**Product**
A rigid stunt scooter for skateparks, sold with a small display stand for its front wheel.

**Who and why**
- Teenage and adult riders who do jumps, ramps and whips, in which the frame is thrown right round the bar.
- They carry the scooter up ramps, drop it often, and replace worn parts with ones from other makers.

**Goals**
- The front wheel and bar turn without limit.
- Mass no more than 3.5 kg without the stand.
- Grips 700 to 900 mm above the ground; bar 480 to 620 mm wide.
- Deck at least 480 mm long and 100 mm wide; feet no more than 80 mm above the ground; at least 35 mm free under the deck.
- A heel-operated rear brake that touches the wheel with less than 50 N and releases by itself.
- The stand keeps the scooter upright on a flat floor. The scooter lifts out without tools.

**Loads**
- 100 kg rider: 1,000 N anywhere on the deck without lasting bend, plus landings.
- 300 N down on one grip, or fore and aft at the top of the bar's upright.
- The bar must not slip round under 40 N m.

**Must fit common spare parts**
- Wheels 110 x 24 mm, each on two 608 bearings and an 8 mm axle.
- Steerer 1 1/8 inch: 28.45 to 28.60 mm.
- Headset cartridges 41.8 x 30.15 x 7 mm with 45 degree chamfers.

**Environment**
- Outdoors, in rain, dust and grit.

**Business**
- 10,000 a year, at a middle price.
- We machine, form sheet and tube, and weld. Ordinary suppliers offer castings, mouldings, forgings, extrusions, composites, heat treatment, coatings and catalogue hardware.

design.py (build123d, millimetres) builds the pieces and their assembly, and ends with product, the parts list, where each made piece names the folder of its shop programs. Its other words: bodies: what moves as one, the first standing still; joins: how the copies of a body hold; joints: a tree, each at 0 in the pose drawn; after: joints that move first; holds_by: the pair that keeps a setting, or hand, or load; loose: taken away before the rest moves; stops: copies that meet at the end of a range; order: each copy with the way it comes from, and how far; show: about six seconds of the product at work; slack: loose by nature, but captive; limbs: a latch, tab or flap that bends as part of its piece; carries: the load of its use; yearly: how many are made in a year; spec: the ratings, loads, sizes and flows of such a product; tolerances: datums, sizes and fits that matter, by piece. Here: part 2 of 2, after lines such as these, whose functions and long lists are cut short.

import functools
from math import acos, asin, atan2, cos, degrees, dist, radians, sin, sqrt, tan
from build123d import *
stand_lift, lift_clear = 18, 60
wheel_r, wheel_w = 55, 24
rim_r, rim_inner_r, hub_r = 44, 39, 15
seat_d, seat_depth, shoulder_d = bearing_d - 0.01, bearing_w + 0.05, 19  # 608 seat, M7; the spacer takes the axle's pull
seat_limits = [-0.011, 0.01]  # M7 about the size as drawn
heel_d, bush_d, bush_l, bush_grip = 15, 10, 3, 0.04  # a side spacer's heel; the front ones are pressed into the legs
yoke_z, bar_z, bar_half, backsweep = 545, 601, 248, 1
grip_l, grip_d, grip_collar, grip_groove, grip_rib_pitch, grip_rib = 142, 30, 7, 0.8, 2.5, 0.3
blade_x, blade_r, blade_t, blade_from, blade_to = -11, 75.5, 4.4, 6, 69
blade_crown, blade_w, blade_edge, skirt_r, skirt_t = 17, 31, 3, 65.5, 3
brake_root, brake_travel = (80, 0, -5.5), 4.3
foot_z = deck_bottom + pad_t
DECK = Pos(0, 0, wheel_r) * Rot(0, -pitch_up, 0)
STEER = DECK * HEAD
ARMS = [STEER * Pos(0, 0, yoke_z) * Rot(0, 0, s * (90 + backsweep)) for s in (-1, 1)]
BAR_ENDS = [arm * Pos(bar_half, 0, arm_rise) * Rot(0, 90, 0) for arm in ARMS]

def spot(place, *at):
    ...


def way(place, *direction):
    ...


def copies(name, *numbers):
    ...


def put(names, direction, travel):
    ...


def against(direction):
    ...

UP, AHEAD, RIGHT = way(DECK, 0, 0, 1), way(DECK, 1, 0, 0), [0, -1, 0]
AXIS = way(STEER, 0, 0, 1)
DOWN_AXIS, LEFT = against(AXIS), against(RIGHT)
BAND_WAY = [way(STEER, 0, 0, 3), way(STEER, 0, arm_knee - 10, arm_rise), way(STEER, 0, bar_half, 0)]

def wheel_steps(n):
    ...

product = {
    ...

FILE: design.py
    "limbs": [{"name": "brake", "of": "Brake-1", "box": [[0, -blade_w, foot_z - 1], [brake_root[0], blade_w, blade_r]],
               "at": spot(DECK, *brake_root), "axis": RIGHT, "range": [0, brake_travel]}],
    "stops": [{"joint": "brake", "at": brake_travel, "between": ["brake", "Tyre-2"]}],

    "order": [
        {"put": ["Deck-1"]}, put("Nose plate-1", AHEAD, 20), put("Neck-1", UP, 30), put("Head tube-1", way(STEER, 1, 0, 0), 40),
        {"group": "bar", "steps": [
            {"put": ["Stem-1"]}, put("Stem dome-1", AXIS, 20),
            *[put(f"Arm-{n}", way(arm, 1, 0, 1), 30) for n, arm in enumerate(ARMS, 1)],
            *[put(f"Gusset-{n}", way(arm, 1, 0, -1), 30) for n, arm in enumerate(ARMS, 1)],
            put("Star nut-1", DOWN_AXIS, 70), {"put": ["Band-1"], "path": BAND_WAY},
            *[put(f"{name}-{n}", way(arm, 1, 0, 0), travel) for name, travel in (("Grip", 150), ("Bar end", 25)) for n, arm in enumerate(ARMS, 1)],
            put("Clamp-1", DOWN_AXIS, 40)]},
        {"group": "brake", "steps": [{"put": copies("Brake insert", 1, 2)}, put("Brake-1", UP, 15)]},  # moulded round the inserts
        put("@brake", against(AHEAD), 150), put("Brake screw-1, Brake screw-2", against(UP), 20),
        {"group": "rear wheel", "steps": wheel_steps(2)},
        put("@rear wheel", against(AHEAD), 90), put("Rear spacer-1, Rear spacer-2", against(AHEAD), 70),
        put("Rear axle-1", RIGHT, 80), put("Axle nut-2", LEFT, 30), put("Grip tape-1", UP, 80),
        put("Headset outer ring-1, Headset inner ring-1", DOWN_AXIS, 20), put("Headset outer ring-2, Headset inner ring-2", AXIS, 20),
        {"group": "fork", "steps": [{"put": ["Fork-1"]}, *[{"put": [f"Front spacer-{n}"], "path": [[0, side * 2 * bush_l, 0], way(STEER, 40, 0, 0)]}
                                                           for n, side in ((1, 1), (2, -1))]]},
        put("@fork", DOWN_AXIS, 180), put("Split ring-1", AXIS, 75), put("Dust cap-1", AXIS, 70),
        put("@bar", AXIS, 65), put("Compression bolt-1", DOWN_AXIS, 270),
        {"group": "front wheel", "steps": wheel_steps(1)},
        put("@front wheel", DOWN_AXIS, 80),
        put("Front axle-1", RIGHT, 60), put("Axle nut-1", LEFT, 20),
        put("Clamp screw-1, Clamp screw-2", RIGHT, 30), put("Stand-1", [0, 0, -1], 50),
    ],
    "show": [{"move": {"lift": lift_clear}, "seconds": 0.7}, {"move": {"steer": 360}, "seconds": 2},
             {"move": {"front wheel": 720, "rear wheel": 720}, "seconds": 2, "steady": True},
             {"move": {"brake": brake_travel}, "seconds": 0.6}, {"move": {"brake": 0, "lift": 0}, "seconds": 0.7}],
    "carries": [{"on": ["Deck-1"], "newtons": 1000}],
    "tolerances": {"Wheel core": {  # both 608 seats are 22 M7
        "datums": [[hub_r - 2, 0, wheel_w / 2], [seat_d / 2, 0, (wheel_w - seat_depth) / 2]],
        "features": [{"at": [0, 0, s * (wheel_w - seat_depth) / 2], "d": seat_d, "size": seat_limits} for s in (1, -1)]}},
    "spec": {"size": [None, 510, 750], "grams": 3530,
             "loads": [{"on": "Arm-1", "newtons": 300, "way": DOWN_AXIS, "at": spot(BAR_ENDS[0], 0, 0, -grip_l / 2)},
                       {"on": "Stem dome-1", "newtons": 300, "way": against(AHEAD), "at": spot(STEER, 0, 0, yoke_z)}]},
}
